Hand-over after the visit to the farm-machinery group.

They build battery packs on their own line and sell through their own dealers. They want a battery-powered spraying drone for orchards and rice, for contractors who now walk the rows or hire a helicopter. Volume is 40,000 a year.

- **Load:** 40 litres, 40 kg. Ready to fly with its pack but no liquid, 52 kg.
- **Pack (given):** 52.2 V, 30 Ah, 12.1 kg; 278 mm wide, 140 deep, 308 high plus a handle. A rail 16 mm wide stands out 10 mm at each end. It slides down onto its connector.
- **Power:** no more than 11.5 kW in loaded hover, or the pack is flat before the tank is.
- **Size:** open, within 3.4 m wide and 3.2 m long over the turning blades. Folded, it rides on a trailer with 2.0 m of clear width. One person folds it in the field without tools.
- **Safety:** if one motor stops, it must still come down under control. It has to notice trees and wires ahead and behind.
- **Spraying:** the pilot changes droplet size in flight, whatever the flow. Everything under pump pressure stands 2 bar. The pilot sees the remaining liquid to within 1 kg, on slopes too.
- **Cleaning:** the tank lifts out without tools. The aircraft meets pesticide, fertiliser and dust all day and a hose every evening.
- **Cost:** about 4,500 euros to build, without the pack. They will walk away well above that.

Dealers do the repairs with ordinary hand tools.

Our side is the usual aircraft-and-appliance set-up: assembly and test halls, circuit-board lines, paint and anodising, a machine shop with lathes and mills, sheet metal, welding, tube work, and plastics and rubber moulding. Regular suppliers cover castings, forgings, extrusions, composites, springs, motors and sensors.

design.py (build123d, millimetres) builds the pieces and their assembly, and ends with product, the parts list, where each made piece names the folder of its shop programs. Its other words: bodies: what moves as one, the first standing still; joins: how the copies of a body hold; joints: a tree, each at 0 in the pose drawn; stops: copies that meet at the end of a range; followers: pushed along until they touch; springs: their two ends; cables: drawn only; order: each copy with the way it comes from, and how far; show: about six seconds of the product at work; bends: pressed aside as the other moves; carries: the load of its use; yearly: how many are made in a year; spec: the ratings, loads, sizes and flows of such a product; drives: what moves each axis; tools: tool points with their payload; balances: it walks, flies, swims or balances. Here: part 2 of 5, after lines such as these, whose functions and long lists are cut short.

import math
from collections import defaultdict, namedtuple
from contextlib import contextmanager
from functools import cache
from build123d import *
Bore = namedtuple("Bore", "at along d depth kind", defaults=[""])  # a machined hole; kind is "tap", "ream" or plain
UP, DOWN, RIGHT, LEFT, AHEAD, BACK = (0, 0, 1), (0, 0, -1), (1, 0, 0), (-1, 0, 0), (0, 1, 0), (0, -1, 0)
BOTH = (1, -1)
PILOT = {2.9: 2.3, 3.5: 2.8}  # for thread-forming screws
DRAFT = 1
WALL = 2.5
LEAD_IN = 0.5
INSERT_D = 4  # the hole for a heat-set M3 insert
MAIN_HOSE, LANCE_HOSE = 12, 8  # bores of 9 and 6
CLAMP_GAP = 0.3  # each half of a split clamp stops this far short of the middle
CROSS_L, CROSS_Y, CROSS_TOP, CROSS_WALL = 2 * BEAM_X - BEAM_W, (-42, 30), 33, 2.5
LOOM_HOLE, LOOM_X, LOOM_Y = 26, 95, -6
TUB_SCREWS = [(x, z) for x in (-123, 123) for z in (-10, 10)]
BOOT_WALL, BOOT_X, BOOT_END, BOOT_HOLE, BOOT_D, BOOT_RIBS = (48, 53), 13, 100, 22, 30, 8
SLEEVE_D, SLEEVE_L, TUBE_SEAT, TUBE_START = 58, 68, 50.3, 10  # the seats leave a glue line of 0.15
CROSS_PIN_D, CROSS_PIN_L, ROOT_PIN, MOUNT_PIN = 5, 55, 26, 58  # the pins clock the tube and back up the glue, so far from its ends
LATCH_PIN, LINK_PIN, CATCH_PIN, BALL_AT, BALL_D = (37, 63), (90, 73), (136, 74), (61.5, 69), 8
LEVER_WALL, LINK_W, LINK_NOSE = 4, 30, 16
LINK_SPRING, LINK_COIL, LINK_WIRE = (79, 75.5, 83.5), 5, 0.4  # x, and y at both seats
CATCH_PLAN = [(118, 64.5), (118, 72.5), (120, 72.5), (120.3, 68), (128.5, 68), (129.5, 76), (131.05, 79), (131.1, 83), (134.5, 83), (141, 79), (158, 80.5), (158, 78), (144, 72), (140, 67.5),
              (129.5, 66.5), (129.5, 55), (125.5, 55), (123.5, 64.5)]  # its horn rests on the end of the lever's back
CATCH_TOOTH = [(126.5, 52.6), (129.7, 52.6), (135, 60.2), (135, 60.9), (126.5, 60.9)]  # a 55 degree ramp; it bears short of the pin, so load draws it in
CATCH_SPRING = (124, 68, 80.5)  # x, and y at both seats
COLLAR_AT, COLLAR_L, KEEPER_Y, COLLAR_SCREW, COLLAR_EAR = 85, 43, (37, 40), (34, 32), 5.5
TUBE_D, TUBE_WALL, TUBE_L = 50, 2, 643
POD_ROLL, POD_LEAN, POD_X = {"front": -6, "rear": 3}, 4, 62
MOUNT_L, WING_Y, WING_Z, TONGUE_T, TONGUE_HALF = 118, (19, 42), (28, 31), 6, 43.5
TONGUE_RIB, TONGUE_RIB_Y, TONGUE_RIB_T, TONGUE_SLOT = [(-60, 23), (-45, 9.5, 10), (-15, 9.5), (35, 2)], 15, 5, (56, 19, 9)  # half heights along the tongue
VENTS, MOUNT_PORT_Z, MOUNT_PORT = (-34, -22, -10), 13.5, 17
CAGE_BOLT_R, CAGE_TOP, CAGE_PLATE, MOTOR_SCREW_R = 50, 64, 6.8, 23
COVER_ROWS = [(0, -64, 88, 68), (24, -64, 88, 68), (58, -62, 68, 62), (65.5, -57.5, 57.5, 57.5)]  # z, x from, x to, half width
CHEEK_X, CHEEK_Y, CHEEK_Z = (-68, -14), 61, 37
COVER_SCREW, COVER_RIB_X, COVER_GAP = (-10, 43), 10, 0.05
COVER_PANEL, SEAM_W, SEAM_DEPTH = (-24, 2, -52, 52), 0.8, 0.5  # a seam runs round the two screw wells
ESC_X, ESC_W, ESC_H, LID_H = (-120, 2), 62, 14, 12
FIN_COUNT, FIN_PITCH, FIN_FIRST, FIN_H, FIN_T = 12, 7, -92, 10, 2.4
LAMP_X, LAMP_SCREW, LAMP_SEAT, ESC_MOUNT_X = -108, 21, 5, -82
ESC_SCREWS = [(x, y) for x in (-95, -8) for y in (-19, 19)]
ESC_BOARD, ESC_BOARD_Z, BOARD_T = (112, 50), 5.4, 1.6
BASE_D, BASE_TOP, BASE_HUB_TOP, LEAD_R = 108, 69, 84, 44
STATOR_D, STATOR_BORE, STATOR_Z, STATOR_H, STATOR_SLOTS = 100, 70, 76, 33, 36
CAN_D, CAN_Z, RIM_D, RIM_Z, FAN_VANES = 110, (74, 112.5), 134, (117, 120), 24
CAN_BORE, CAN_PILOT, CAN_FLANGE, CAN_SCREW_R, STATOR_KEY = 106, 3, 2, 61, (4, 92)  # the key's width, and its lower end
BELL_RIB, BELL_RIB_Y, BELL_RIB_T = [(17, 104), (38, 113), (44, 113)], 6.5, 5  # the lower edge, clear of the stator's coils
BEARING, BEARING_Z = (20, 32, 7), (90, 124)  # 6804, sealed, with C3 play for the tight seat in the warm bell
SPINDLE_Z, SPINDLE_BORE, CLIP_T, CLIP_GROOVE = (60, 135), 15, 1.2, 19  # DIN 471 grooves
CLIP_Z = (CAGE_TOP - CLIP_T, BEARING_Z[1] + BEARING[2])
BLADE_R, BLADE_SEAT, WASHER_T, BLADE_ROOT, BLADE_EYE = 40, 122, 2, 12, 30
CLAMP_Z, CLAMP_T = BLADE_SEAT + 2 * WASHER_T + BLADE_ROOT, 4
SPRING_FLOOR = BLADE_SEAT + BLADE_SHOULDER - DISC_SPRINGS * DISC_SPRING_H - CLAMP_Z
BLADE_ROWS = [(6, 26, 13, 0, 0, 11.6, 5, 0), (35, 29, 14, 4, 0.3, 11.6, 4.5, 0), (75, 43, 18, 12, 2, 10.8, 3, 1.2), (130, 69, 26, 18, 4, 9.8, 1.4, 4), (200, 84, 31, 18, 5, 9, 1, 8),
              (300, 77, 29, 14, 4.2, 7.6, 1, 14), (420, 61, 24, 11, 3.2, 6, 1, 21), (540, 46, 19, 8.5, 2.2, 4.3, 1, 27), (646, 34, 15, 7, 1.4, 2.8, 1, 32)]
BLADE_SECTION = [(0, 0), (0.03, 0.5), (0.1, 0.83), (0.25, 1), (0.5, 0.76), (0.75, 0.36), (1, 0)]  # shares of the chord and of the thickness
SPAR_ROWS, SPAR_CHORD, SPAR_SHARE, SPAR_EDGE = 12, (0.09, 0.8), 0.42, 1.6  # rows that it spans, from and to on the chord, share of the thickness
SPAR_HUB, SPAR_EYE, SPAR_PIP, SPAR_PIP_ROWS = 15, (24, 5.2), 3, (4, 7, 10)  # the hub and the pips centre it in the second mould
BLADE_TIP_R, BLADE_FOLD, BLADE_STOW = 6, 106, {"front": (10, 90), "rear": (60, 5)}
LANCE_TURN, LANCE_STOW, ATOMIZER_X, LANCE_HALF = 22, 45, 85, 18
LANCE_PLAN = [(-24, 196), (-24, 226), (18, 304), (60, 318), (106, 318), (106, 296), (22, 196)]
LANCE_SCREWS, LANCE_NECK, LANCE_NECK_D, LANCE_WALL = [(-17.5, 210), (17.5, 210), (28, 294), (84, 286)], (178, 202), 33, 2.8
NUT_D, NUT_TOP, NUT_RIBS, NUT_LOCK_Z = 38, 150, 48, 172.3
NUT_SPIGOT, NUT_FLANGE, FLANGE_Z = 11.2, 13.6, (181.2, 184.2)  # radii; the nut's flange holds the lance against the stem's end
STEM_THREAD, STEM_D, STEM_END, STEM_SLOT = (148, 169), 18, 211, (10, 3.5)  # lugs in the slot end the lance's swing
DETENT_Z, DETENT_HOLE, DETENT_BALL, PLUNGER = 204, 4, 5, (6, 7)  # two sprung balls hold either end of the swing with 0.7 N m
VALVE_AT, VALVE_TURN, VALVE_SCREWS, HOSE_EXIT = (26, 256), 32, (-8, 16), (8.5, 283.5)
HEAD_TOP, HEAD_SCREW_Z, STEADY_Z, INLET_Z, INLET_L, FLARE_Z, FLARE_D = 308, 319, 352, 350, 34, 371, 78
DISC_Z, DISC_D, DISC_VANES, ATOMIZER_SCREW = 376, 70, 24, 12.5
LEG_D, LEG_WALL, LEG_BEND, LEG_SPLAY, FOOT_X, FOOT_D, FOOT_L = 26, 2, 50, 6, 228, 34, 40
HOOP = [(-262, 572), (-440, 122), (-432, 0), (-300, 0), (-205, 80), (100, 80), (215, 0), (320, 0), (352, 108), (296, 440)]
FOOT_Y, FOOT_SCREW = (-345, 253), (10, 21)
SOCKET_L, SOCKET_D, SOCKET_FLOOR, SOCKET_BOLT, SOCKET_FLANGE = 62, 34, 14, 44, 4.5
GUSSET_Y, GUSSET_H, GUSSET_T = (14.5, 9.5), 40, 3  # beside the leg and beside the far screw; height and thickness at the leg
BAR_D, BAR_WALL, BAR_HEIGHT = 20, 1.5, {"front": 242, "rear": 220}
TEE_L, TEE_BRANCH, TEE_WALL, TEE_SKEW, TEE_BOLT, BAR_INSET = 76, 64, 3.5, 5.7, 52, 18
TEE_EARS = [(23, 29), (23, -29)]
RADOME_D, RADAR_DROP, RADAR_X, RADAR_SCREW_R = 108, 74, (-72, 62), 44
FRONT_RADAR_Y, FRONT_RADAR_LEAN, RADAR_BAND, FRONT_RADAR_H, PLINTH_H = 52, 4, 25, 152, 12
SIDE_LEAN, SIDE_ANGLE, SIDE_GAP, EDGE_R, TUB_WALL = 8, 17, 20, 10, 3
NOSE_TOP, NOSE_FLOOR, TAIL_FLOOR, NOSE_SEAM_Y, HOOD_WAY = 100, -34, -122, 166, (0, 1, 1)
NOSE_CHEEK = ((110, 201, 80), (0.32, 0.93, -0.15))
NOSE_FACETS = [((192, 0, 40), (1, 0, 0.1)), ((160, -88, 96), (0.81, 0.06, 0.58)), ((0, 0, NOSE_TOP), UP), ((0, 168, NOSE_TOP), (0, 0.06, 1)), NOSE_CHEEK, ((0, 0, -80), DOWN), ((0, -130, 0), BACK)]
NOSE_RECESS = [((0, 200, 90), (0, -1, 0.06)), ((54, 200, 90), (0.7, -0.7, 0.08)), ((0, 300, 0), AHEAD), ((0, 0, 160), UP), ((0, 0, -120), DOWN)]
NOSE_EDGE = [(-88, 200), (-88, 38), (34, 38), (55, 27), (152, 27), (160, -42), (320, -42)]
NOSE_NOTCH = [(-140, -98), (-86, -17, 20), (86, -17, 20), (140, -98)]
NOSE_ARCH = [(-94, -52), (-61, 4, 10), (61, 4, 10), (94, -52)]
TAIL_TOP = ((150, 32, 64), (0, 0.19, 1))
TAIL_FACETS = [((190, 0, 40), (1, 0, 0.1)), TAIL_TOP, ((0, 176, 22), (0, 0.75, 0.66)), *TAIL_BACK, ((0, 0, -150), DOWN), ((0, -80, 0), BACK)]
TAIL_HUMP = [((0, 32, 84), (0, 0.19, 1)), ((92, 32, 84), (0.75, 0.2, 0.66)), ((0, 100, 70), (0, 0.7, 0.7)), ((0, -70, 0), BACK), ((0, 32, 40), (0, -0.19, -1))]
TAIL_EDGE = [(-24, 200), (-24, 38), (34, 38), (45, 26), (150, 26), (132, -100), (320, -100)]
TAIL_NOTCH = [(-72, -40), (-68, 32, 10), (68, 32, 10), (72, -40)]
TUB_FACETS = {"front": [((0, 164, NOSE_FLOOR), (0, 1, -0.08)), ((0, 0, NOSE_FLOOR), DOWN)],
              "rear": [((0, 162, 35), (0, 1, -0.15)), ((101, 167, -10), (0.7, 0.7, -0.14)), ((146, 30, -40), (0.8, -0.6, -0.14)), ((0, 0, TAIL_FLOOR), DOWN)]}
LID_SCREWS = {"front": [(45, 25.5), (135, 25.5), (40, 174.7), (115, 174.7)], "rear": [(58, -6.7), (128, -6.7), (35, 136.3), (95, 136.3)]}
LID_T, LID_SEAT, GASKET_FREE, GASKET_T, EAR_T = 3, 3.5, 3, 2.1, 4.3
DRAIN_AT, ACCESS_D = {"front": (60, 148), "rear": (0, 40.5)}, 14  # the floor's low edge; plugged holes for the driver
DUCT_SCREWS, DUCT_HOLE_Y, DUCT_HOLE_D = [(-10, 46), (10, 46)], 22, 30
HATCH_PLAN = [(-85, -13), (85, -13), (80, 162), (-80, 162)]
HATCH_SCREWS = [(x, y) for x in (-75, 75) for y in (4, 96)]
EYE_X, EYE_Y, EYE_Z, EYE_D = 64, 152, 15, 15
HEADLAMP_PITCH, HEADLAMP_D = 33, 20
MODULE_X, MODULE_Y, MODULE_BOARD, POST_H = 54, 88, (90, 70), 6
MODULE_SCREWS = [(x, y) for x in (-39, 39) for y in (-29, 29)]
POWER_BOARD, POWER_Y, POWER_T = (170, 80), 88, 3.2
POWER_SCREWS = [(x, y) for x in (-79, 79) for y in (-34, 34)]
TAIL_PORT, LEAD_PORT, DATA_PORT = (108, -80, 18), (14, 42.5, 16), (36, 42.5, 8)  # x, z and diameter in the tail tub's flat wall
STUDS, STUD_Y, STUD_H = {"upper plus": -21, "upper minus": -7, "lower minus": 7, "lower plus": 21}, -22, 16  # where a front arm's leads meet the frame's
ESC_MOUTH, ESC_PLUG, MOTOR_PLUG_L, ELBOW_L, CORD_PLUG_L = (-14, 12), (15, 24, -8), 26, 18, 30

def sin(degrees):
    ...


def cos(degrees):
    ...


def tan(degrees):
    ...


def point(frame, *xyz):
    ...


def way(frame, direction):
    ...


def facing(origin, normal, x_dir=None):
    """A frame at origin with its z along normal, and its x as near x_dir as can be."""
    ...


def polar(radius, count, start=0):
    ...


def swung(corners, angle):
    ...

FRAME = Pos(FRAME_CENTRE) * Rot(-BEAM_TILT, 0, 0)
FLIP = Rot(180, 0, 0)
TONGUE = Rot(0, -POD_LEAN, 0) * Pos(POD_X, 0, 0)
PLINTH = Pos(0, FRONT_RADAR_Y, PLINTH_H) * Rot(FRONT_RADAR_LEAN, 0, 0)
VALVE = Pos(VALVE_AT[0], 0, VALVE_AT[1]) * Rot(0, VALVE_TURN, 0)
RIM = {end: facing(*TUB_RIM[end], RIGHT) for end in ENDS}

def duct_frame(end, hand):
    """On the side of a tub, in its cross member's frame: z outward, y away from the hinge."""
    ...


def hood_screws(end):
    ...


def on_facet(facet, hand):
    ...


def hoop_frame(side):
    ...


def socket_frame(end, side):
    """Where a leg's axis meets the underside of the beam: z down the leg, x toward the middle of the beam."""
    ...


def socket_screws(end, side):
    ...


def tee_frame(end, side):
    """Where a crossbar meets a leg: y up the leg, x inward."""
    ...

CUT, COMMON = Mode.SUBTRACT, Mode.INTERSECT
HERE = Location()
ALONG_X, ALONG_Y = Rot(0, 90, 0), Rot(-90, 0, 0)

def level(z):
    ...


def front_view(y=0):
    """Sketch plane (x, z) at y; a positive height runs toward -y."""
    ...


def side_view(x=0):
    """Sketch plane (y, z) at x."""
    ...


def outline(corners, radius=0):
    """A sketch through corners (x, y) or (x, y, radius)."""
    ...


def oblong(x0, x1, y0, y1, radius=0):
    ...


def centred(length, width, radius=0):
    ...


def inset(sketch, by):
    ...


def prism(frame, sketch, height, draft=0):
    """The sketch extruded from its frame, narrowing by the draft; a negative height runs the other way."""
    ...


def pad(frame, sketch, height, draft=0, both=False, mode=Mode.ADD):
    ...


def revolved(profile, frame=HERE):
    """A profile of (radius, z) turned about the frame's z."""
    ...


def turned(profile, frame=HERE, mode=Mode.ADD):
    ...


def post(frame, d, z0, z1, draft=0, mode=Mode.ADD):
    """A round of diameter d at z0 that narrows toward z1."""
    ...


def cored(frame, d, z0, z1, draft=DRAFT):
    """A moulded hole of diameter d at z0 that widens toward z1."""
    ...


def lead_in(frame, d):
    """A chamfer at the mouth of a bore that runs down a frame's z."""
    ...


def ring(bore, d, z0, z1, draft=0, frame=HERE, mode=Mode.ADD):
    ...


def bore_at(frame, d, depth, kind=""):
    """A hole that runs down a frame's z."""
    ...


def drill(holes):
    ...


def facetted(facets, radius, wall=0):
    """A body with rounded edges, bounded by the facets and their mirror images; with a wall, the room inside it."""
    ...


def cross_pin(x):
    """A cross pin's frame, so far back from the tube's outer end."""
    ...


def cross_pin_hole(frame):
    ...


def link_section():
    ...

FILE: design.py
# A ball stud in the link's nose is set to preload the hinge, and locked by a nut. While the lever is open, a spring holds
# the link's heel against the lever's back, so that the ball comes down into the root's cup
LINK = facing((*LINK_PIN, 0), UP, Vector(LINK_PIN) - Vector(BALL_AT))
LINK_L, STUD_NECK = math.dist(LINK_PIN, BALL_AT), 9
LINK_HOLES = [Bore((0, 0, LINK_W / 2), DOWN, 6.4, LINK_W), Bore((-LINK_NOSE, 0, 0), RIGHT, 5, LINK_NOSE - 1.5, "tap"),
              bore_at(LINK.inverse() * Pos(LINK_SPRING[0], LINK_SPRING[1] + 3) * ALONG_Y, LINK_COIL + 1, 3)]


def make_latch_link():
    with BuildPart() as link:
        pad(HERE, link_section(), LINK_W / 2, both=True)
        drill(LINK_HOLES)
    return link.part


def make_safety_catch():
    half = 6.3
    with BuildPart() as catch:
        pad(HERE, outline(CATCH_PLAN), 2.2, both=True)
        pad(HERE, outline(CATCH_TOOTH), 2.2, both=True)
        pad(HERE, outline([(146.5, 76.8), (161, 78), (161, 81.2), (146.5, 80)]), half + 3, DRAFT, both=True)  # thumb pad
        pad(Pos(CATCH_SPRING[:2]), outline([(-1.7, -1), (1.7, -1), (1.2, 2.8), (-1.2, 2.8)]), 1.5, both=True)  # peg for the spring
        for s in BOTH:
            post(Pos(CATCH_PIN), 9.6, 0, s * half, DRAFT)
        for s in BOTH:
            cored(Pos(CATCH_PIN), 4.2, 0, s * half)
    return catch.part


COLLAR_HOLES = [Bore((-COLLAR_EAR, *COLLAR_SCREW), RIGHT, 3.4, 2 * COLLAR_EAR)]


def make_catch_collar(machined=True):
    """A slit ring, slid up to the shut catch and clamped. The tooth takes the pocket on one side of the slit or the other, as the arm is canted. z lies along the tube."""
    under, top = KEEPER_Y
    band = revolved([(0, 0), (SLEEVE_D / 2, 0), (SLEEVE_D / 2 + 0.2, 14), (0, 14)])
    with BuildPart() as collar:
        post(HERE, SLEEVE_D, 0, COLLAR_L, DRAFT)
        pad(HERE, oblong(-27.4, 27.4, 6, top, 3), 16, DRAFT)
        pad(HERE, oblong(-COLLAR_EAR, COLLAR_EAR, 20, top - 0.5, 1), COLLAR_L, 0.6)
        for s in BOTH:
            add(prism(HERE, oblong(s * 4.5, s * 25.2, 15.6, under, 0.6), 13, DRAFT) - band, mode=CUT)
        for z in (0, COLLAR_L):
            cored(HERE, TUBE_D, COLLAR_L / 2, z, 0.55)
        pad(level(COLLAR_L), oblong(-1.7, 1.7, 20, top + 2), -COLLAR_L, 0.6, mode=CUT)
        if machined:
            drill(COLLAR_HOLES)
    return collar.part


def make_cable_boot():
    start, end, neck, crest = BOOT_WALL[1], BOOT_END, BOOT_HOLE / 2, BOOT_D / 2
    step = (end - start - 3) / (BOOT_RIBS - 1)
    ribs = [p for k in range(BOOT_RIBS - 1) for p in ((crest, start + 2.3 + k * step), (crest - 2.8, start + 1.5 + (k + 0.5) * step), (crest, start + 0.7 + (k + 1) * step))]
    with BuildPart() as boot:
        turned([(neck - 1.5, BOOT_WALL[0] - 2), (neck + 0.5, BOOT_WALL[0] - 2), (neck + 1.5, BOOT_WALL[0]), (neck, BOOT_WALL[0]), (neck, start), (crest, start), *ribs,
                (crest, end), (neck, end), (neck, end + WALL), (neck + 1.5, end + WALL), (neck + 0.5, end + WALL + 2), (neck - 1.5, end + WALL + 2)])
    return boot.part


# ---------------------------------------------------------------- pods

MOUNT_HOLES = ([Bore((ESC_MOUNT_X, y * (WING_Y[1] - LID_H / 2), z * WING_Z[1]), (0, 0, -z), 4.5, 4) for y in BOTH for z in BOTH]
               + [bore_at(TONGUE * Pos(x, y, TONGUE_T / 2), 5.5, TONGUE_T) for x, y in polar(CAGE_BOLT_R, 4, 45)]
               + [Bore((-1, 0, z * MOUNT_PORT_Z), RIGHT, MOUNT_PORT, 7) for z in BOTH] + [cross_pin_hole(cross_pin(MOUNT_PIN))])


def make_motor_mount(machined=True):
    """A sleeve with wings for the two controllers and a tongue for the two cages."""
    half = TONGUE_HALF
    with BuildPart() as mount:
        post(ALONG_X, SLEEVE_D, -MOUNT_L, 6)
        pad(HERE, oblong(-130, 5, -40, 40), 35, DRAFT, both=True, mode=COMMON)
        for y in BOTH:
            for z in BOTH:
                wing = [(WING_Y[0] - 2, 20), (WING_Y[0], WING_Z[1], 3), (WING_Y[1], WING_Z[1]), (WING_Y[1], WING_Z[0]), (WING_Y[0] + 3.5, WING_Z[0] - 19.5 * tan(DRAFT), 1.5), (WING_Y[0] + 3.5, 16)]
                pad(side_view(2 - MOUNT_L), outline([(y * a, z * b, *r) for a, b, *r in wing]), MOUNT_L - 2)
        for z in BOTH:
            pad(front_view(), outline([(0.5, 0), (2, z * 40), (-2, z * 40)]), 50, both=True, mode=CUT)  # draft on the wings' ends
        post(ALONG_X, SLEEVE_D, -4, 3)
        for z in BOTH:
            with Locations([(x, y * 32) for x in VENTS for y in BOTH]):
                pad(level(z * WING_Z[1]), centred(7, 13, 3.4), -z * 4, 3, mode=CUT)
        pad(TONGUE, outline([(2 - POD_X, -26), (-half, -32), (-half, -half, 8), (half, -half, 8), (half, half, 8), (-half, half, 8), (-half, 32), (2 - POD_X, 26)]), TONGUE_T / 2, 6, both=True)
        for z in BOTH:
            pad(TONGUE, centred(*TONGUE_SLOT), z * TONGUE_T, -6, mode=CUT)
        rib = prism(HERE, centred(2 * POD_X, TONGUE_RIB_T), 24, 1.5)
        rib = (rib + rib.mirror(Plane.XY)) & prism(front_view(50), outline(TONGUE_RIB + [(x, -z, *r) for x, z, *r in TONGUE_RIB[::-1]]), 100)
        for y in BOTH:  # they carry the rotors' tilting moment from both pairs of cage feet to the sleeve
            add(TONGUE * Pos(0, y * TONGUE_RIB_Y) * rib)
        turned([(0, 0), (23.6, 0), (24.7, -MOUNT_L), (0, -MOUNT_L)], ALONG_X, CUT)
        lead_in(ALONG_X * level(-MOUNT_L) * FLIP, TUBE_SEAT)
        if machined:
            post(ALONG_X, TUBE_SEAT, -MOUNT_L, 0, mode=CUT)
            drill(MOUNT_HOLES)
    return mount.part


CAGE_FOOT = TONGUE_T / 2 + CAGE_PLATE
CAGE_HOLES = ([Bore((x, y, TONGUE_T / 2), UP, *((5.5, CAGE_PLATE) if x * y > 0 else (5, CAGE_PLATE, "tap"))) for x, y in polar(CAGE_BOLT_R, 4, 45)]
              + [Bore((x, y, CAGE_TOP), DOWN, 5, CAGE_PLATE, "tap") for x, y in polar(MOTOR_SCREW_R, 4, 45)])


def cage_leg():
    with BuildPart() as leg:
        loft([level(TONGUE_T / 2) * oblong(40, 57, -11, 11, 2), level(CAGE_TOP - 0.5) * oblong(30, 39, -9.5, 9.5, 2)], ruled=True)
        loft([level(CAGE_FOOT) * oblong(43, 70, -6.5, 6.5, 1.5), level(CAGE_TOP + 1) * oblong(34, 70, -7.5, 7.5, 1.5)], ruled=True, mode=CUT)
        split(bisect_by=Plane((56.6, 0, TONGUE_T / 2), z_dir=(1, 0, tan(DRAFT))), keep=Keep.BOTTOM)
    return leg.part


def make_motor_cage(machined=True):
    under = CAGE_TOP - CAGE_PLATE
    with BuildPart() as cage:
        ring(32, 68, under, CAGE_TOP, 3)
        with PolarLocations(0, 4, 45):
            add(cage_leg())
        if machined:
            drill(CAGE_HOLES)
    return cage.part


@cache
def cover_body(wall=0):
    rows = [(z + (wall > 0 and z == COVER_ROWS[-1][0]) * 0.02, *rest) for z, *rest in COVER_ROWS[1:]]
    with BuildPart() as body:
        for z, x0, x1, half in [(-z, *rest) for z, *rest in rows[::-1]] + rows:
            with BuildSketch(Plane.XY.offset(z)), Locations(((x0 + x1) / 2, 0)):
                Ellipse((x1 - x0) / 2 - wall + 0.01, half - wall)
        loft(ruled=True)
        cheek = prism(front_view(), oblong(CHEEK_X[0] - wall, CHEEK_X[1] - wall, wall - CHEEK_Z, CHEEK_Z - wall), wall - CHEEK_Y, 1.5)
        add(cheek.fillet(6 - wall, cheek.edges().filter_by(Axis.X).group_by(Axis.Y)[-1]))
        split(bisect_by=Plane.XZ, keep=Keep.BOTTOM)
    return body.part


def make_pod_cover():
    """One half; the other is the same piece turned over, so one well takes a screw's head and the other its thread."""
    x, z = COVER_SCREW
    head, thread = Pos(x, 0, z) * ALONG_Y, Pos(x, 0, -z) * ALONG_Y
    lip = BASE_D / 2 + 0.3
    rib = prism(front_view(70), centred(2.6, 20), 75 - TONGUE_HALF, 0.6) - prism(front_view(TONGUE_HALF), centred(6, TONGUE_T + 0.05), 8, -0.6)
    with BuildPart() as cover:
        add(cover_body())
        panel = oblong(*COVER_PANEL, 7)
        add(prism(front_view(80), panel, 60) - prism(front_view(80), inset(panel, SEAM_W), 60) - Pos(0, -SEAM_DEPTH) * cover_body(), mode=CUT)
        wells = [revolved([(0, -1), (5.6, -1), (6.7, 75), (0, 75)], head), revolved([(0, -1), (3.9, -1), (4.1, 10), (5.7, 12), (6.7, 75), (0, 75)], thread)]
        add(cover_body(WALL).cut(*wells), mode=CUT)
        turned([(0, -1), (1.9, -1), (2, 3), (3.7, 3), (4.8, 75), (0, 75)], head, CUT)
        turned([(0, -1), (1.4, -1), (1.55, 14), (3.8, 14), (4.8, 75), (0, 75)], thread, CUT)
        for s in BOTH:  # lips that close round the motors' bases
            turned([(lip, s * 65.2), (58.6, s * 65), (56.5, s * (BASE_TOP - 0.1)), (lip, s * BASE_TOP)], Rot(0, 0, -90))
        for s in BOTH:  # notched ribs that grip the tongue's edge
            add(Pos(s * COVER_RIB_X, 0) * rib & cover_body(WALL / 2))
        split(bisect_by=Plane.XZ.offset(-COVER_GAP), keep=Keep.BOTTOM)
    return cover.part


def esc_outline(wall=0):
    return oblong(ESC_X[0] + wall, ESC_X[1] - wall, wall - ESC_W / 2, ESC_W / 2 - wall, max(6 - wall, 1.5))


CASE_HOLES = [Bore((LAMP_X, s * LAMP_SCREW, ESC_H), DOWN, PILOT[2.9], 5) for s in BOTH] + [Bore((x, y, ESC_BOARD_Z + BOARD_T), UP, PILOT[2.9], 5.3) for x, y in ESC_SCREWS]


def make_controller_case(machined=True):
    floor = ESC_H - WALL
    with BuildPart() as case:
        pad(HERE, esc_outline(), ESC_H, 1.5)
        chamfer(case.edges().group_by(Axis.Z)[-1], 1)
        fin = prism(level(ESC_H), centred(FIN_T, ESC_W - 3), FIN_H, 2) & prism(side_view(-5), outline([(-34, ESC_H), (34, ESC_H), (24, ESC_H + FIN_H), (-24, ESC_H + FIN_H)]), 10)
        with Locations([(FIN_FIRST + k * FIN_PITCH, 0) for k in range(FIN_COUNT)]):
            add(fin)
        pad(HERE, esc_outline(2.2), floor, 3, mode=CUT)
        with Locations(ESC_SCREWS):
            post(HERE, 7, floor, ESC_BOARD_Z + BOARD_T, 3)
        with Locations([(LAMP_X, s * LAMP_SCREW) for s in BOTH]):
            post(HERE, 6.5, floor, ESC_H - 6.4, 3)
        pad(level(ESC_H), oblong(LAMP_X - 4, LAMP_X + 4, -14, 14, 1.5), -3, 3, mode=CUT)
        if machined:
            drill(CASE_HOLES)
    return case.part


LID_HOLES = [Bore((ESC_MOUNT_X, s * WING_Z[0], -LID_H / 2), (0, -s, 0), 4, 7, "tap") for s in BOTH] + [Bore((x, y, -1), UP, 3.2, 7) for x, y in ESC_SCREWS]


def lid_outline():
    return oblong(ESC_X[0] + 3, ESC_X[1] - 3, -WING_Z[0], WING_Z[0], 4)


def lid_room():
    return prism(level(2), inset(lid_outline(), 1.7), -LID_H, 2)


def make_controller_lid(machined=True):
    seat = ESC_BOARD_Z - 3
    with BuildPart() as lid:
        pad(HERE, lid_outline(), -LID_H, DRAFT)
        pad(HERE, esc_outline(2.3), 2, 3)  # the spigot
        add(lid_room(), mode=CUT)
        for s in BOTH:
            pad(level(2 - LID_H), oblong(ESC_MOUNT_X - 5, ESC_MOUNT_X + 5, s * 21.3, s * 27, 1), LID_H - 3, 2)
        with Locations(ESC_SCREWS[2:]):
            pad(level(2 - LID_H), oblong(1, 6, -4.2, 4.2), LID_H - 0.2, 2)
        with Locations(ESC_SCREWS):
            turned([(0, 2 - LID_H), (5.4, 2 - LID_H), (4.9, seat + 1.5), (3.4, seat + 1.5), (3.3, ESC_BOARD_Z), (0, ESC_BOARD_Z)])
            cored(HERE, 6.2, seat, -LID_H, 2)
        pad(level(-LID_H), oblong(ESC_MOUTH[0], ESC_X[1] + 3, -ESC_MOUTH[1], ESC_MOUTH[1], 2), LID_H - 1, 2, mode=CUT)  # the connector's mouth
        if machined:
            drill(LID_HOLES)
    return lid.part


def make_lamp_window():
    with BuildPart() as window:
        pad(HERE, centred(19, 57, 4.5), 8, 3)
        fillet(window.edges().group_by(Axis.Z)[-1], 2)
        pad(HERE, centred(15.4, 53.4, 2.7), 6.2, 3, mode=CUT)
        with Locations([(0, s * LAMP_SCREW) for s in BOTH]):
            post(HERE, 8.6, 6.5, 0, 2)
            cored(HERE, 3.2, 0, 8)
            cored(HERE, 5.8, LAMP_SEAT, 8)
    return window.part


def make_board(size, screws, thickness=BOARD_T, wires=(), wire_d=0):
    with BuildPart() as board:
        with BuildSketch():
            RectangleRounded(*size, 3)
            with Locations(screws):
                Circle(1.6, mode=CUT)
            for at in wires:
                with Locations(at):
                    Circle(wire_d / 2, mode=CUT)
        extrude(amount=thickness)
    return board.part


ESC_MIDDLE = sum(ESC_X) / 2
ESC_BOARD_SCREWS = [(x - ESC_MIDDLE, y) for x, y in ESC_SCREWS]


# ---------------------------------------------------------------- motors and rotors

BASE_HOLES = [Bore((x, y, BASE_TOP), DOWN, 5.5, 5) for x, y in polar(MOTOR_SCREW_R, 4, 45)]
SEAT_TOP, STATOR_SEAT, SPINDLE_SEAT = 100, STATOR_BORE - 0.04, BEARING[0] - 0.04  # the stator is keyed and bonded on, the spindle pressed in


def make_motor_base(machined=True):
    seat = STATOR_BORE / 2
    with BuildPart() as base:
        turned([(9.2, CAGE_TOP), (BASE_D / 2 + 0.1, CAGE_TOP), (BASE_D / 2, BASE_TOP), (seat + 2.2, BASE_TOP, 1), (seat + 2, STATOR_Z), (seat + 0.8, STATOR_Z), (seat + 0.3, SEAT_TOP),
                (seat - 2.6, SEAT_TOP), (seat - 3.6, BASE_TOP, 1.5), (15.4, BASE_TOP, 1.5), (14.8, BASE_HUB_TOP), (9.7, BASE_HUB_TOP)])
        with PolarLocations(LEAD_R, 8):
            cored(HERE, 11, CAGE_TOP, BASE_TOP, 4)  # air holes; the connector sits in one
        pad(level(SEAT_TOP), oblong(seat - 6, seat + 3, -STATOR_KEY[0] / 2 - 0.35, STATOR_KEY[0] / 2 + 0.35), STATOR_KEY[1] - 0.5 - SEAT_TOP, 2, mode=CUT)  # keyway
        split(bisect_by=Plane((BASE_D / 2 - 0.6, 0, CAGE_TOP), z_dir=(1, 0, tan(DRAFT))), keep=Keep.BOTTOM)  # a flat for the gate
        if machined:
            r = STATOR_SEAT / 2
            turned([(r, STATOR_Z), (r + 3, STATOR_Z), (r + 3, SEAT_TOP), (r - LEAD_IN, SEAT_TOP), (r, SEAT_TOP - LEAD_IN)], mode=CUT)
            post(HERE, SPINDLE_SEAT, CAGE_TOP, BASE_HUB_TOP, mode=CUT)
            lead_in(level(BASE_HUB_TOP), SPINDLE_SEAT)
            drill(BASE_HOLES)
    return base.part


def spindle_profile(lance):
    """(radius, z) from the base end outward, without grooves."""
    r, stem, (z0, z1) = BEARING[0] / 2, STEM_D / 2, SPINDLE_Z
    profile = [(r - 0.5, z0), (r, z0 + 0.5), (r, BASE_HUB_TOP), (r + 1.5, BASE_HUB_TOP), (r + 1.5, BEARING_Z[0]), (r, BEARING_Z[0])]
    if lance:
        return profile + [(r, STEM_THREAD[1]), (stem, STEM_THREAD[1] + 1), (stem, STEM_END - 0.5), (stem - 0.5, STEM_END)]
    return profile + [(r, z1 - 0.5), (r - 0.5, z1)]


SPINDLE_GROOVES = [(CLIP_GROOVE, CLIP_Z[0] - 0.1, CLIP_Z[0] + CLIP_T), (CLIP_GROOVE, CLIP_Z[1], CLIP_Z[1] + CLIP_T + 0.1)]  # diameter, from, to
STEM_HOLES = [bore_at(Rot(0, 0, s * LANCE_STOW / 2) * Pos(0, STEM_D / 2, DETENT_Z) * ALONG_Y, DETENT_HOLE, STEM_D) for s in BOTH]


def make_spindle(lance=False):
    profile = spindle_profile(lance)
    with BuildPart() as spindle:
        turned([(SPINDLE_BORE / 2, profile[0][1]), *profile, (SPINDLE_BORE / 2, profile[-1][1])])
        for d, z0, z1 in SPINDLE_GROOVES:
            ring(d, 30, z0, z1, mode=CUT)
        if lance:
            pad(level(STEM_END), centred(STEM_SLOT[0], STEM_D), -STEM_SLOT[1], mode=CUT)
            drill(STEM_HOLES)
    return spindle.part


CAN_SCREWS, CAN_SEAT = polar(CAN_SCREW_R, 6, 30), CAN_BORE - 0.03
BELL_HOLES = [Bore((s * BLADE_R, 0, BLADE_SEAT), DOWN, 8, 9, "tap") for s in BOTH] + [Bore((x, y, RIM_Z[1]), DOWN, 3, RIM_Z[1] - CAN_Z[1], "tap") for x, y in CAN_SCREWS]
HUB_BORE, HUB_SEAT = 29, BEARING[1] - 0.025  # between the bearings, and their N7 seats


def make_motor_bell(machined=True):
    under, top = RIM_Z
    low, high = BEARING_Z
    face, cast, r = CAN_Z[1], CAN_Z[1] - 0.4, CAN_SEAT / 2
    (root, foot), *_, (tip, _) = BELL_RIB
    rib = prism(level(under), oblong(root, tip, -BELL_RIB_T / 2, BELL_RIB_T / 2), foot - under, 2) & prism(front_view(BELL_RIB_T), outline([(root, top), *BELL_RIB, (tip, top)]), 2 * BELL_RIB_T)
    with BuildPart() as bell:
        turned([(14.2, low), (19.4, low), (20.1, under, 1.5), (RIM_D / 2 + 0.4, under), (RIM_D / 2 + 0.3, top), (20.1, top, 1), (19.6, CLAMP_Z), (14.2, CLAMP_Z), (13.6, under)])
        with PolarLocations(0, FAN_VANES, 180 / FAN_VANES):
            pad(level(under), oblong(49.5, RIM_D / 2 - 0.3, -1.6, 1.6), cast - under, 3)
            pad(level(cast), oblong(49.8, CAN_BORE / 2 + 0.5, -1.3, 1.3), face - CAN_PILOT - cast, 3)  # pilot for the magnet can
        with PolarLocations(0, 2), Locations([(0, s * BELL_RIB_Y) for s in BOTH]):  # ribs take the blades' flapping moment to the hub
            add(rib)
        with Locations(CAN_SCREWS):
            post(HERE, 7.5, under, cast, 3)
        with Locations(mirrored(BLADE_R, 0)):
            post(HERE, 20, top, BLADE_SEAT, 5)
            post(HERE, 16, under, BLADE_SEAT - 9, 5)
            cored(HERE, 5.4, under, BLADE_SEAT, 3)
            cored(HERE, 5.4, under, BLADE_SEAT - 9, 3)
        with Locations([(0, s * 48) for s in BOTH]):
            cored(HERE, 4, under, top, 5)  # drains
        if machined:
            turned([(r - LEAD_IN, face - CAN_PILOT), (r, face - CAN_PILOT + LEAD_IN), (r, face), (RIM_D / 2, face), (RIM_D / 2, top), (RIM_D, top), (RIM_D, face - CAN_PILOT)], mode=CUT)
            post(HERE, HUB_BORE, low, CLAMP_Z, mode=CUT)
            post(HERE, HUB_SEAT, low, low + BEARING[2], mode=CUT)
            post(HERE, HUB_SEAT, high, CLAMP_Z, mode=CUT)
            for mouth in (level(low) * FLIP, level(CLAMP_Z)):
                lead_in(mouth, HUB_SEAT)
            drill(BELL_HOLES)
    return bell.part


CLAMP_HOLES = [Bore((s * BLADE_R, 0, CLAMP_T), DOWN, 10.05, CLAMP_T, "ream") for s in BOTH]


def make_blade_clamp(lance=False, machined=True):
    tip = BLADE_R + 14
    half = [(tip, 12, 12), (27, 16, 10), (7, 27, 12), (-7, 27, 12), (-27, 16, 10), (-tip, 12, 12)]
    with BuildPart() as clamp:
        pad(HERE, outline(half + swung(half, 180)), CLAMP_T, 2)
        turned([(0, CLAMP_T), (23, CLAMP_T), (22, 7), (18.5, 7), (18, 10, 1), (0, 10)])
        post(HERE, 30, 0, 7, 5, CUT)
        turned([(19.75, 0), (24, 0), (23.6, -12), (20.2, -12)])  # the skirt centres it on the hub
        post(HERE, 39.5, 0, 0.5, 5, CUT)  # clear of the hub, so that it bears on the washers
        with Locations([h.at[:2] for h in CLAMP_HOLES]):
            ring(20.6, 25, CLAMP_T, 8, 5)
            post(HERE, 20.6, CLAMP_T, SPRING_FLOOR, 5, CUT)
            cored(HERE, 9, 0, CLAMP_T, 3)
        if lance:
            cored(HERE, 22, 7, 10, 3)
        if machined:
            drill(CLAMP_HOLES)
    return clamp.part


def blade_rows(count=17):
    """The rows at even steps, on smooth curves through the given ones."""
    rows, last = BLADE_ROWS, len(BLADE_ROWS) - 1
    slopes = [[(v - u) / (b[0] - a[0]) for u, v in zip(a, b)] for a, b in ((rows[max(k - 1, 0)], rows[min(k + 1, last)]) for k in range(last + 1))]
    out = []
    for i in range(count):
        x = rows[0][0] + (rows[-1][0] - rows[0][0]) * i / (count - 1)
        k = min(sum(row[0] <= x for row in rows), last) - 1
        h = rows[k + 1][0] - rows[k][0]
        t = (x - rows[k][0]) / h
        out.append([(1 + 2 * t) * (1 - t) ** 2 * a + t * (1 - t) ** 2 * h * p + t * t * (3 - 2 * t) * b + t * t * (t - 1) * h * q for a, b, p, q in zip(rows[k], rows[k + 1], slopes[k], slopes[k + 1])])
    return out


def chordwise(points):
    return Edge.make_spline(points, parameters=[u ** 0.6 for u, _ in BLADE_SECTION])


def blade_line(row, hand, skin, span=(0, 1)):
    """Points from leading to trailing edge: skin 1 is the top, -1 the underside, 0 the camber line."""
    x, chord, lead, pitch, camber, thickness, edge, height = row
    points = []
    for along, share in BLADE_SECTION:
        u = span[0] + along * (span[1] - span[0])
        y = lead - u * chord * cos(pitch)
        points.append(Vector(x, hand * y, height + y * tan(pitch) + 4 * camber * u * (1 - u) + skin * (edge + share * (thickness - edge)) / 2))
    return points


def aerofoil(row, hand, span=(0, 1)):
    top, under = blade_line(row, hand, 1, span), blade_line(row, hand, -1, span)[::-1]
    return Face(Wire([chordwise(top), Edge.make_line(top[-1], under[0]), chordwise(under), Edge.make_line(under[-1], top[0])]))


BLADE_HOLES = [Bore((0, 0, BLADE_ROOT / 2), DOWN, 10.1, BLADE_ROOT, "ream")]


def blade_body(hand):
    """hand 1 turns anticlockwise, seen from above."""
    rows, r, half = blade_rows(), BLADE_EYE / 2, BLADE_ROOT / 2
    (x, lead, _), *_, (_, trail, _) = blade_line(rows[-1], hand, 1)
    flare = 2 * hand
    tip = outline([(x - 12, lead + flare), (x + 0.1, lead + flare / 10, BLADE_TIP_R), (x + 0.1, trail - flare / 10, BLADE_TIP_R), (x - 12, trail - flare)])
    with BuildPart() as body:
        loft([aerofoil(row, hand) for row in rows])
        add(prism(HERE, oblong(x - 10, x + 1, -30, 30), 50) - prism(HERE, tip, 50), mode=CUT)
        turned([(0, -half), (r - 0.1, -half), (r, 0), (r - 0.1, half), (0, half)], Rot(0, 0, 180))
    return body.part


def spar_body(hand):
    """The hub and the pips run on through the skin."""
    rows = [(*row[:5], SPAR_SHARE * row[5], SPAR_EDGE, row[7]) for row in blade_rows()[:SPAR_ROWS]]

    def barrel(d, half, frame):
        turned([(0, -half), (d / 2 - half * tan(1), -half), (d / 2, 0), (d / 2 - half * tan(1), half), (0, half)], frame * Rot(0, 0, 180))

    with BuildPart() as body:
        loft([aerofoil(row, hand, SPAR_CHORD) for row in rows])
        barrel(SPAR_EYE[0], SPAR_EYE[1] / 2, HERE)
        barrel(SPAR_HUB, BLADE_ROOT, HERE)
        for k in SPAR_PIP_ROWS:
            barrel(SPAR_PIP, BLADE_ROOT, Pos(blade_line(rows[k], hand, 0, SPAR_CHORD)[3]))
    return body.part


def make_blade_spar(hand, machined=True):
    spar, blade = spar_body(hand), blade_body(hand)
    with BuildPart() as first_shot:
        add(spar)
        add(blade, mode=COMMON)
        cored(HERE, 9.3, WALL - BLADE_ROOT / 2, BLADE_ROOT / 2)  # the melt enters by the web that is left, so the eye has no weld line
        if machined:
            drill(BLADE_HOLES)
    return first_shot.part


def make_blade(hand):
    spar, blade = spar_body(hand), blade_body(hand)
    with BuildPart() as second_shot:
        add(blade)
        add(spar, mode=CUT)
    return second_shot.part


# ---------------------------------------------------------------- lances and atomizers

ATOMIZER = Pos(ATOMIZER_X, 0, 0)
HOSE_PORT = Pos(HOSE_EXIT[0], 0, HOSE_EXIT[1]) * Rot(0, 118, 0)


def head_radius(z):
    return 25 + (z - HEAD_TOP) * tan(DRAFT)


@cache
def lance_body(wall=0):
    """The half on +y."""
    plan = outline(LANCE_PLAN, 9)
    with BuildPart() as body:
        pad(front_view(), inset(plan, wall) if wall else plan, wall - LANCE_HALF, 3)
        fillet(body.edges().group_by(Axis.Y)[-1], 6 - wall)
        turned([(0, 296 + wall), (20 - wall / 2, 296 + wall), (28 - wall, 304 + wall / 2), (28 - wall, 326 + wall), (0, 326 + wall)], ATOMIZER * Rot(0, 0, -90))
        split(bisect_by=Plane.XZ, keep=Keep.BOTTOM)
    return body.part

def make_lance_half(hand):
    """hand 1 takes the screws' heads, hand -1 their threads."""
    (top, bottom), (z0, z1), shoulder, seam = LANCE_NECK, FLANGE_Z, LANCE_PLAN[0][1], Rot(0, 0, -90)
    r, neck, lip, groove = STEM_D / 2 + 0.1, LANCE_NECK_D / 2, NUT_SPIGOT + 0.2, NUT_FLANGE + 0.2
    lug = STEM_D / 2 * sin(math.degrees(math.asin(STEM_SLOT[0] / STEM_D)) - LANCE_STOW / 2) + (LANCE_HALF - 1 - r) * tan(0.6)
    wall, detent = front_view(LANCE_HALF - 1), level(DETENT_Z) * ALONG_Y
    with BuildPart() as half:
        add(lance_body())
        turned([(0, top + 0.1), (neck, top + 0.3), (neck, z1 + 1), (neck - 1, z1 + 1.7), (neck, z1 + 2.4), (neck, bottom), (0, bottom)], seam)
        add(lance_body(LANCE_WALL), mode=CUT)
        pad(wall, oblong(-16, 16, STEM_END - 2, STEM_END + 1.7), LANCE_HALF - 1, 0.6)
        add(prism(wall, oblong(-4.7, 4.7, shoulder + 1, STEM_END - 1), 10, DRAFT) & lance_body(1.5))
        turned([(0, top), (lip, top), (lip, z0), (groove, z0), (groove, z1 + 0.3), (r, z1 + 0.45), (r, z1 + 3), (groove, z1 + 3.15), (groove, shoulder), (r, shoulder + 0.15),
                (r, STEM_END), (SPINDLE_BORE / 2, STEM_END), (r, STEM_END + 3), (0, STEM_END + 3)], seam, CUT)
        pad(wall, oblong(-lug, lug, STEM_END - STEM_SLOT[1] + 0.4, STEM_END + 1), LANCE_HALF - SPINDLE_BORE / 2 - 1.1, 0.6)
        post(detent, PLUNGER[0] - 0.04, 0, r + PLUNGER[1], mode=CUT)
        cored(ATOMIZER * seam, 2 * head_radius(HEAD_SCREW_Z - 2), HEAD_SCREW_Z - 2, 330)
        post(HOSE_PORT, 16, -6, 6, mode=CUT)
        for x, z in LANCE_SCREWS:
            at, boss = Pos(x, 0, z) * ALONG_Y, 5 if hand > 0 else 4
            add(revolved([(0, 0), (boss - 0.2, 0), (boss + 0.1, LANCE_HALF), (0, LANCE_HALF)], at) & lance_body(1))
            if hand > 0:
                turned([(0, -1), (1.6, -1), (1.7, 3), (3, 3), (3.3, LANCE_HALF + 1), (0, LANCE_HALF + 1)], at, CUT)
            else:
                cored(at, PILOT[2.9] - 0.3, LANCE_HALF - 2, -1, 0.6)
        for z in VALVE_SCREWS * (hand < 0):
            cored(VALVE * level(z) * ALONG_Y, 3.4, LANCE_HALF - 3, LANCE_HALF)
        cored(Pos(ATOMIZER_X, 0, HEAD_SCREW_Z) * ALONG_Y, 3.4, 24, 30)
        split(bisect_by=Plane.XZ.offset(-CLAMP_GAP), keep=Keep.BOTTOM)
        if hand < 0:
            mirror(about=Plane.XZ, mode=Mode.REPLACE)
    return half.part


NUT_HOLES = [Bore((0, 0, NUT_TOP), UP, BEARING[0], 20, "tap"), Bore((0, NUT_FLANGE, NUT_LOCK_Z), BACK, 4, 4.5, "tap"), Bore((0, NUT_D / 2 + 0.1, NUT_LOCK_Z), BACK, 4.5, 4)]


def make_lance_nut(machined=True):
    """A knurled sleeve round a threaded hub; a set screw locks it on the stem."""
    r, end, (z0, z1) = NUT_D / 2, LANCE_NECK[0], FLANGE_Z
    with BuildPart() as nut:
        turned([(9.1, NUT_TOP), (12.9, NUT_TOP), (13.2, end - 3), (r - 2.9, end - 3), (r - 2.6, NUT_TOP), (r - 0.8, NUT_TOP), (r - 0.5, end),
                (NUT_SPIGOT, end), (NUT_SPIGOT, z0), (NUT_FLANGE, z0), (NUT_FLANGE, z1), (9.45, z1)])
        with PolarLocations(0, NUT_RIBS):
            pad(level(end), oblong(r - 1.5, r + 0.1, -0.7, 0.7), -13, 0.6)
        if machined:
            drill(NUT_HOLES)
    return nut.part


HOUSING_HOLES = [Bore((0, s * 26, z), (0, -s, 0), INSERT_D, 5) for s in BOTH for z in (HEAD_SCREW_Z, STEADY_Z)] + [Bore((-INLET_L, 0, INLET_Z), RIGHT, LANCE_HOSE, 12.5, "tap")]


def make_atomizer_housing(machined=True):
    knee, rim = FLARE_Z - 11, FLARE_D / 2
    inlet = facing((0, 0, INLET_Z), LEFT)
    with BuildPart() as housing:
        turned([(0, HEAD_TOP), (head_radius(HEAD_TOP), HEAD_TOP, 2), (head_radius(knee), knee, 3), (rim - 0.2, FLARE_Z - 6), (rim, FLARE_Z), (0, FLARE_Z)])
        post(inlet, 13, 22, INLET_L, DRAFT)
        turned([(0, HEAD_TOP + 3), (head_radius(HEAD_TOP) - 3.2, HEAD_TOP + 3), (head_radius(knee) - 3.2, knee + 2, 4), (rim - 2.7, FLARE_Z - 4), (rim - 2.5, FLARE_Z), (0, FLARE_Z)], mode=CUT)
        ring(45.8, 49.4, knee - 2, FLARE_Z, DRAFT)  # leads the liquid into the disc's eye
        cored(inlet, 6, 21, INLET_L, 0.6)
        for x, y, d in ((0, ATOMIZER_SCREW, 3.4), (0, -ATOMIZER_SCREW, 3.4), (-8, 0, 10)):
            cored(Pos(x, y), d, HEAD_TOP, HEAD_TOP + 3)
        if machined:
            drill(HOUSING_HOLES)
    return housing.part


def flatted(d, flat):
    """A round with one flat, as on a motor's shaft."""
    with BuildSketch() as section:
        Circle(d / 2)
        with Locations((flat + d / 2, 0)):
            Rectangle(d, d, mode=CUT)
    return section.face()


def make_atomizer_disc():
    with BuildPart() as disc:
        post(HERE, DISC_D, DISC_Z + 2, DISC_Z, 3)
        post(HERE, 11, DISC_Z, DISC_Z - 3, 2)
        with PolarLocations(0, DISC_VANES):
            pad(level(DISC_Z), oblong(16, DISC_D / 2 - 0.5, -0.6, 0.6), -2.5)
        pad(level(DISC_Z), flatted(6.05, 2.52), -3, mode=CUT)
        cored(HERE, 3.3, DISC_Z + 2, DISC_Z)
    return disc.part


def make_disc_cover():
    with BuildPart() as cover:
        ring(52, DISC_D, DISC_Z - 2.5, DISC_Z - 4, 3)
    return cover.part


# ---------------------------------------------------------------- landing gear

def hoop_corners():
    own = hoop_frame(1).inverse()
    rear, front = (point(own * socket_frame(end, 1), 0, 0, SOCKET_FLOOR) for end in ("rear", "front"))
    return [(rear.X, rear.Y), *HOOP[1:-1], (front.X, front.Y)]


def hoop_holes():
    corners = [Vector(c) for c in hoop_corners()]
    spots = [a + (b - a).normalized() * (SOCKET_BOLT - SOCKET_FLOOR) for a, b in (corners[:2], corners[:-3:-1])]
    return [Bore((p.X, p.Y, LEG_D / 2), DOWN, 5.5, LEG_D) for p in spots]


def make_skid_hoop():
    with BuildPart() as hoop:
        with BuildLine() as path:
            FilletPolyline(*hoop_corners(), radius=LEG_BEND)
        with BuildSketch(Plane(path.wire() @ 0, z_dir=path.wire() % 0)):
            Circle(LEG_D / 2)
            Circle(LEG_D / 2 - LEG_WALL, mode=CUT)
        sweep(path=path.wire())
        drill(hoop_holes())
    return hoop.part


def socket_bolt(end, side):
    """The cross bolt's frame on the leg's axis, z outward."""
    return facing(point(socket_frame(end, side), 0, 0, SOCKET_BOLT), way(hoop_frame(side), UP) * side)


def socket_face(end, side):
    """The beam's underside in the socket's frame."""
    return Plane((0, 0, 0), z_dir=way(socket_frame(end, side).inverse() * FRAME, DOWN))


def socket_holes(end, side):
    own = socket_frame(end, side).inverse()
    holes = [Bore((0, 0, SOCKET_L), DOWN, LEG_D + 0.1, SOCKET_L - SOCKET_FLOOR), bore_at(own * socket_bolt(end, side) * level(20), 5.5, 40)]
    return holes + [bore_at(own * screw, 5.5, SOCKET_FLANGE) for screw in socket_screws(end, side)]


def make_leg_socket(end, side, machined=True):
    face = socket_face(end, side)
    x, y, z = socket_holes(end, side)[-1].at
    slope = Plane((x, 0, z), z_dir=(GUSSET_H - z, 0, x))
    with BuildPart() as socket:
        pad(level(-40), outline([(-21, -22, 19), (20, -22, 20), (x + 13, y - 12, 8), (x + 13, y + 12, 8), (20, 22, 20), (-21, 22, 19)]), 80, DRAFT)
        split(bisect_by=face.offset(SOCKET_FLANGE), keep=Keep.BOTTOM)
        post(HERE, SOCKET_D + 2 * (SOCKET_BOLT + 12) * tan(DRAFT), -12, SOCKET_L, DRAFT)
        for s in BOTH:
            leg, screw, half = Vector(0, s * GUSSET_Y[0]), Vector(x + 4, y + s * GUSSET_Y[1]), Vector(0, s * GUSSET_T / 2)
            knee = (2 * leg + screw) / 3 - half  # from here the inner face runs square to the sleeve
            gusset = outline([(0, 0), *[(p.X, p.Y) for p in (leg + half, screw + half, screw - half, knee)]])
            add(prism(level(GUSSET_H), gusset, z - GUSSET_H - 2 * SOCKET_FLANGE, -DRAFT).split(slope, keep=Keep.BOTTOM))
        split(bisect_by=face)
        cored(HERE, LEG_D - 3.5, SOCKET_FLOOR, -14, 2)
        cored(HERE, LEG_D - 2, SOCKET_FLOOR, SOCKET_L)
        lead_in(level(SOCKET_L), LEG_D + 0.1)
        if machined:
            drill(socket_holes(end, side))
    return socket.part


def bar_half(end):
    return tee_frame(end, 1).position.X - BAR_INSET


def bar_holes(end):
    return [Bore((s * (bar_half(end) + BAR_INSET - TEE_BOLT), 0, BAR_D / 2), DOWN, 4.5, BAR_D) for s in BOTH]


def make_crossbar(end):
    with BuildPart() as bar:
        ring(BAR_D - 2 * BAR_WALL, BAR_D, -bar_half(end), bar_half(end), frame=ALONG_X)
        drill(bar_holes(end))
    return bar.part


def make_tee_half(hand):
    branch = Rot(0, 0, TEE_SKEW)
    leg, bar = LEG_D / 2 + TEE_WALL, BAR_D / 2 + TEE_WALL
    with BuildPart() as tee:
        turned([(0, -TEE_L / 2 - 0.5), (leg, -TEE_L / 2), (leg, TEE_L / 2), (0, TEE_L / 2 + 0.5)], ALONG_Y)
        turned([(0, 0), (bar, 0), (bar, TEE_BRANCH), (0, TEE_BRANCH + 0.5)], branch * ALONG_X)
        pad(HERE, outline([(5, -36), (28, -36, 5), (48, -7), (48, 16), (28, 36, 5), (5, 36)]), TEE_WALL, 2)
        post(branch * Pos(TEE_BOLT, 0), 10, 5, bar + 0.5, 2)
        split(bisect_by=Plane.XY.offset(CLAMP_GAP))
        post(ALONG_Y, LEG_D, -TEE_L, TEE_L, mode=CUT)
        post(branch * ALONG_X, BAR_D + 0.4, 0, TEE_BRANCH + 2, mode=CUT)
        with Locations(TEE_EARS + swung([(TEE_BOLT, 0)], TEE_SKEW)):
            cored(HERE, 4.5, 0, bar + 1)
        if hand < 0:
            mirror(about=Plane.XY, mode=Mode.REPLACE)
    return tee.part


def make_foot_half():
    """x lies along the skid and y points up."""
    x, y = FOOT_SCREW
    with BuildPart() as foot:
        turned([(0, -FOOT_L / 2 - 1), (FOOT_D / 2, -FOOT_L / 2, 2), (FOOT_D / 2, FOOT_L / 2, 2), (0, FOOT_L / 2 + 1)], ALONG_X)
        pad(HERE, oblong(-x - 6, x + 6, 10, y + 6, 5), 3, 2)
        post(Pos(-x, y), 7, 0, 10.5, 2)
        split(bisect_by=Plane.XY.offset(CLAMP_GAP))
        post(ALONG_X, LEG_D, -FOOT_L, FOOT_L, mode=CUT)
        cored(Pos(x, y), 3.2, 0, 3)
        cored(Pos(-x, y), PILOT[2.9] - 0.1, 0, 11, 0.6)
    return foot.part


def pinch_screws(length):
    return [(RADAR_DROP + 17, z) for z in range(6, length, 10)]


def hanger_holes(length):
    ears = [Bore((-6, y, z), RIGHT, 3.4, 12) for y, z in pinch_screws(length)]
    return [Bore((0, RADAR_DROP, length), DOWN, BAR_D, length, "ream"), *ears]


def bar_clamp(length):
    """A slit collar for the crossbar, with two ears."""
    at = Pos(0, RADAR_DROP)
    post(at, BAR_D + 8, 0, length, 0.6)
    pad(at, oblong(-5.5, 5.5, 8, 22, 1), length, 0.6)
    cored(at, BAR_D - 0.8, 0, length, 0.55)
    pad(at * level(length), oblong(-1.5, 1.5, 5, 25), -length, 0.6, mode=CUT)


HANGER_CLAMP, STAY_CLAMP, HANGER_T = 22, 12, 4


def make_radar_hanger(machined=True):
    with BuildPart() as hanger:
        post(HERE, RADOME_D, 0, HANGER_T, 2)
        ring(RADOME_D - 7, RADOME_D - 0.4, HANGER_T, 8, 2)
        pad(HERE, outline([(-30, 40), (30, 40), (12, RADAR_DROP), (-12, RADAR_DROP)]), HANGER_T, 2)
        bar_clamp(HANGER_CLAMP)
        cored(HERE, 73, 0, HANGER_T)
        with PolarLocations(RADAR_SCREW_R, 3, 30):
            cored(HERE, 4.5, 0, HANGER_T)
        if machined:
            drill(hanger_holes(HANGER_CLAMP))
    return hanger.part


def make_radar_stay(machined=True):
    with BuildPart() as stay:
        pad(HERE, outline([(-13, -13, 12), (13, -13, 12), (11, RADAR_DROP), (-11, RADAR_DROP)]), HANGER_T, 2)
        bar_clamp(STAY_CLAMP)
        cored(HERE, 14.1, 0, HANGER_T)
        if machined:
            drill(hanger_holes(STAY_CLAMP))
    return stay.part


# ---------------------------------------------------------------- nose and tail

def side_facet(end, out=0):
    frame = duct_frame(end, 1)
    return tuple(point(frame, 0, 0, out)), tuple(way(frame, UP))


@cache
def hood_body(end, wall=0):
    with BuildPart() as body:
        if end == "front":
            add(facetted([side_facet(end, WALL), *NOSE_FACETS], EDGE_R, wall))
            add(facetted(NOSE_RECESS, EDGE_R, -wall), mode=CUT)
            fillet([edge for edge in body.edges(Select.NEW) if edge.center().Z > -75], 6 - wall)
        else:
            add(facetted([side_facet(end, WALL), *TAIL_FACETS], EDGE_R, wall))
            add(facetted(TAIL_HUMP, 6, wall))
    return body.part


def hood_trim(end):
    """What is cut from a hood's lower edge, and round the tank or the battery."""
    edge = NOSE_EDGE if end == "front" else TAIL_EDGE
    tools = [prism(side_view(-400), outline([*edge, (edge[-1][0], -500), (-500, -500), (-500, edge[0][1])]), 800), prism(HERE, outline(NOSE_NOTCH if end == "front" else TAIL_NOTCH), 200)]
    return tools + [prism(front_view(100), outline(NOSE_ARCH), -220)] * (end == "front")


def hood_holes(end):
    holes = [bore_at(screw, 3.4, WALL + 0.5) for screw in hood_screws(end)]
    if end == "rear":
        return holes + [bore_at(on_facet(TAIL_TOP, hand) * Pos(0, y), d, WALL + 0.5) for hand in BOTH for y, d in ((-11, 3.4), (0, 7), (11, 3.4))]
    holes += [bore_at(on_facet(NOSE_CHEEK, hand) * Pos(s * HEADLAMP_PITCH / 2, 0), 14.1, WALL + 1) for hand in BOTH for s in BOTH]
    holes += [Bore((x, y, NOSE_TOP), DOWN, 3.4, WALL + 0.5) for x, y in HATCH_SCREWS]
    return holes + [Bore((x, y, NOSE_TOP), DOWN, 16, WALL + 0.5) for x, y in ((0, FRONT_RADAR_Y), (EYE_X, EYE_Y - 26), (-EYE_X, EYE_Y - 26))]


def make_hood(end, machined=True):
    with BuildPart() as hood:
        add(hood_body(end))
        if end == "front":  # the seam between the roof and the face
            seam = prism(facing((0, NOSE_SEAM_Y, NOSE_TOP), HOOD_WAY, RIGHT) * level(20), centred(500, SEAM_W), -130)
            add(seam - hood_body(end, SEAM_DEPTH), mode=CUT)
        add(hood_body(end, WALL), mode=CUT)
        for tool in hood_trim(end):
            add(tool, mode=CUT)
        if machined:
            drill(hood_holes(end))
    return hood.part


def hatch_body(wall=0):
    with BuildPart() as body:
        turned([(0, -24), (RADOME_D / 2 + 12 - wall, -24), (RADOME_D / 2 + 3 - wall, -wall, 3 - wall), (0, -wall)], PLINTH)
        for hand in BOTH:
            eye = [((0, 0, 0), (0, 1, 0.03)), ((0, 0, 28), (0, -0.4, 1)), ((14, 0, 0), (1, -0.06, 0.04)), ((0, 0, -20), DOWN), ((0, -50, 0), (0, -1, 0.5))]
            add(Pos(hand * EYE_X, EYE_Y) * facetted(eye, 5, wall))
        split(bisect_by=Plane.XY.offset(-wall))
    return body.part


def eye_frame(hand):
    return facing((hand * EYE_X, EYE_Y - 0.03 * EYE_Z, EYE_Z), (0, 1, 0.03), RIGHT)


HATCH_HOLES = [bore_at(eye_frame(hand), 12.1, 4) for hand in BOTH] + [bore_at(PLINTH * Pos(x, y), 4.5, 3) for x, y in polar(RADAR_SCREW_R, 3, 30)] + [bore_at(PLINTH, 16, 3)]


def make_nose_hatch(machined=True):
    with BuildPart() as hatch:
        pad(HERE, outline(HATCH_PLAN, 10), 2, 20)
        add(hatch_body())
        add(hatch_body(2), mode=CUT)
        with Locations(HATCH_SCREWS):
            cored(HERE, 3.4, 0, 2)
        if machined:
            drill(HATCH_HOLES)
    return hatch.part


@cache
def tub_body(end, wall=0):
    with BuildPart() as body:
        add(facetted([side_facet(end), *TUB_FACETS[end], ((0, 0, 90), UP), ((0, 0, 0), BACK)], 8, wall))
        split(bisect_by=Plane((0, CROSS_Y[1] + wall, 0), z_dir=(0, 1, tan(0.55) * bool(wall))))
    return body.part


def tub_posts(end):
    if end == "rear":
        return [(x, POWER_Y + y) for x, y in POWER_SCREWS]
    return [(s * MODULE_X + x, MODULE_Y + y) for s in BOTH for x, y in MODULE_SCREWS]


def mirrored(x, y):
    return [(x, y), (-x, y)]


def access_frames(end):
    """Where the axes of a tub's four screws leave its far wall, z outward."""
    frames = []
    for x, z in TUB_SCREWS:
        wall = Plane(on_facet(TUB_FACETS[end][end == "rear"], math.copysign(1, x)))
        frames.append(facing(wall.intersect(Axis((x, 0, z), AHEAD)), wall.z_dir))
    return frames


def back_wall(z):
    """The thickness of a tub's flat wall."""
    return TUB_WALL - z * tan(0.55)


STUD_TAPS = [Bore((x, y, -TUB_WALL), DOWN, 3, 7, "tap") for x, y in mirrored(14, STUD_Y)]


def tub_holes(end):
    holes = [bore_at(screw * level(-WALL), INSERT_D, TUB_WALL + 1) for screw in hood_screws(end)]
    holes += [bore_at(ear, INSERT_D, EAR_T + 0.5) for ear in lid_ears(end, RIM[end])] + [bore_at(frame, ACCESS_D, TUB_WALL + 1) for frame in access_frames(end)]
    holes.append(Bore((*DRAIN_AT[end], NOSE_FLOOR if end == "front" else TAIL_FLOOR), UP, VENT_D, TUB_WALL + 0.5))
    side = [(0, DUCT_HOLE_Y, DUCT_HOLE_D), *((*at, 3.2) for at in DUCT_SCREWS + [h.at[:2] for h in STUD_TAPS] * (end == "front"))]
    holes += [bore_at(duct_frame(end, hand) * Pos(x, y), d, TUB_WALL + 1) for hand in BOTH for x, y, d in side]
    flat = [(hand * x, z, d) for hand in BOTH for x, z, d in [(LOOM_X, 0, LOOM_HOLE + 4)] + [TAIL_PORT, LEAD_PORT] * (end == "rear")]
    return holes + [Bore((x, CROSS_Y[1], z), AHEAD, d, 5) for x, z, d in flat + [DATA_PORT] * (end == "rear") + [(*at, 4.5) for at in TUB_SCREWS]]


def lid_ears(end, frame=HERE):
    """A frame at each of a lid's screws, y toward the tub."""
    return [frame * Pos(hand * x, y) * Rot(0, 0, 180 * (y > CROSS_Y[1])) for x, y in LID_SCREWS[end] for hand in BOTH]


def ear_outline():
    return outline([(-5.5, 6), (-4.4, -4.5, 2), (4.4, -4.5, 2), (5.5, 6)])


def rim_outline(end, wall=0):
    return (RIM[end].inverse() * tub_body(end, wall)).split(Plane.XY, keep=Keep.BOTTOM).faces().sort_by(Axis.Z)[-1]


VIDEO_TAPS = [Bore((x, y, 0), UP, 3, 7, "tap") for x, y in mirrored(36, 0)]
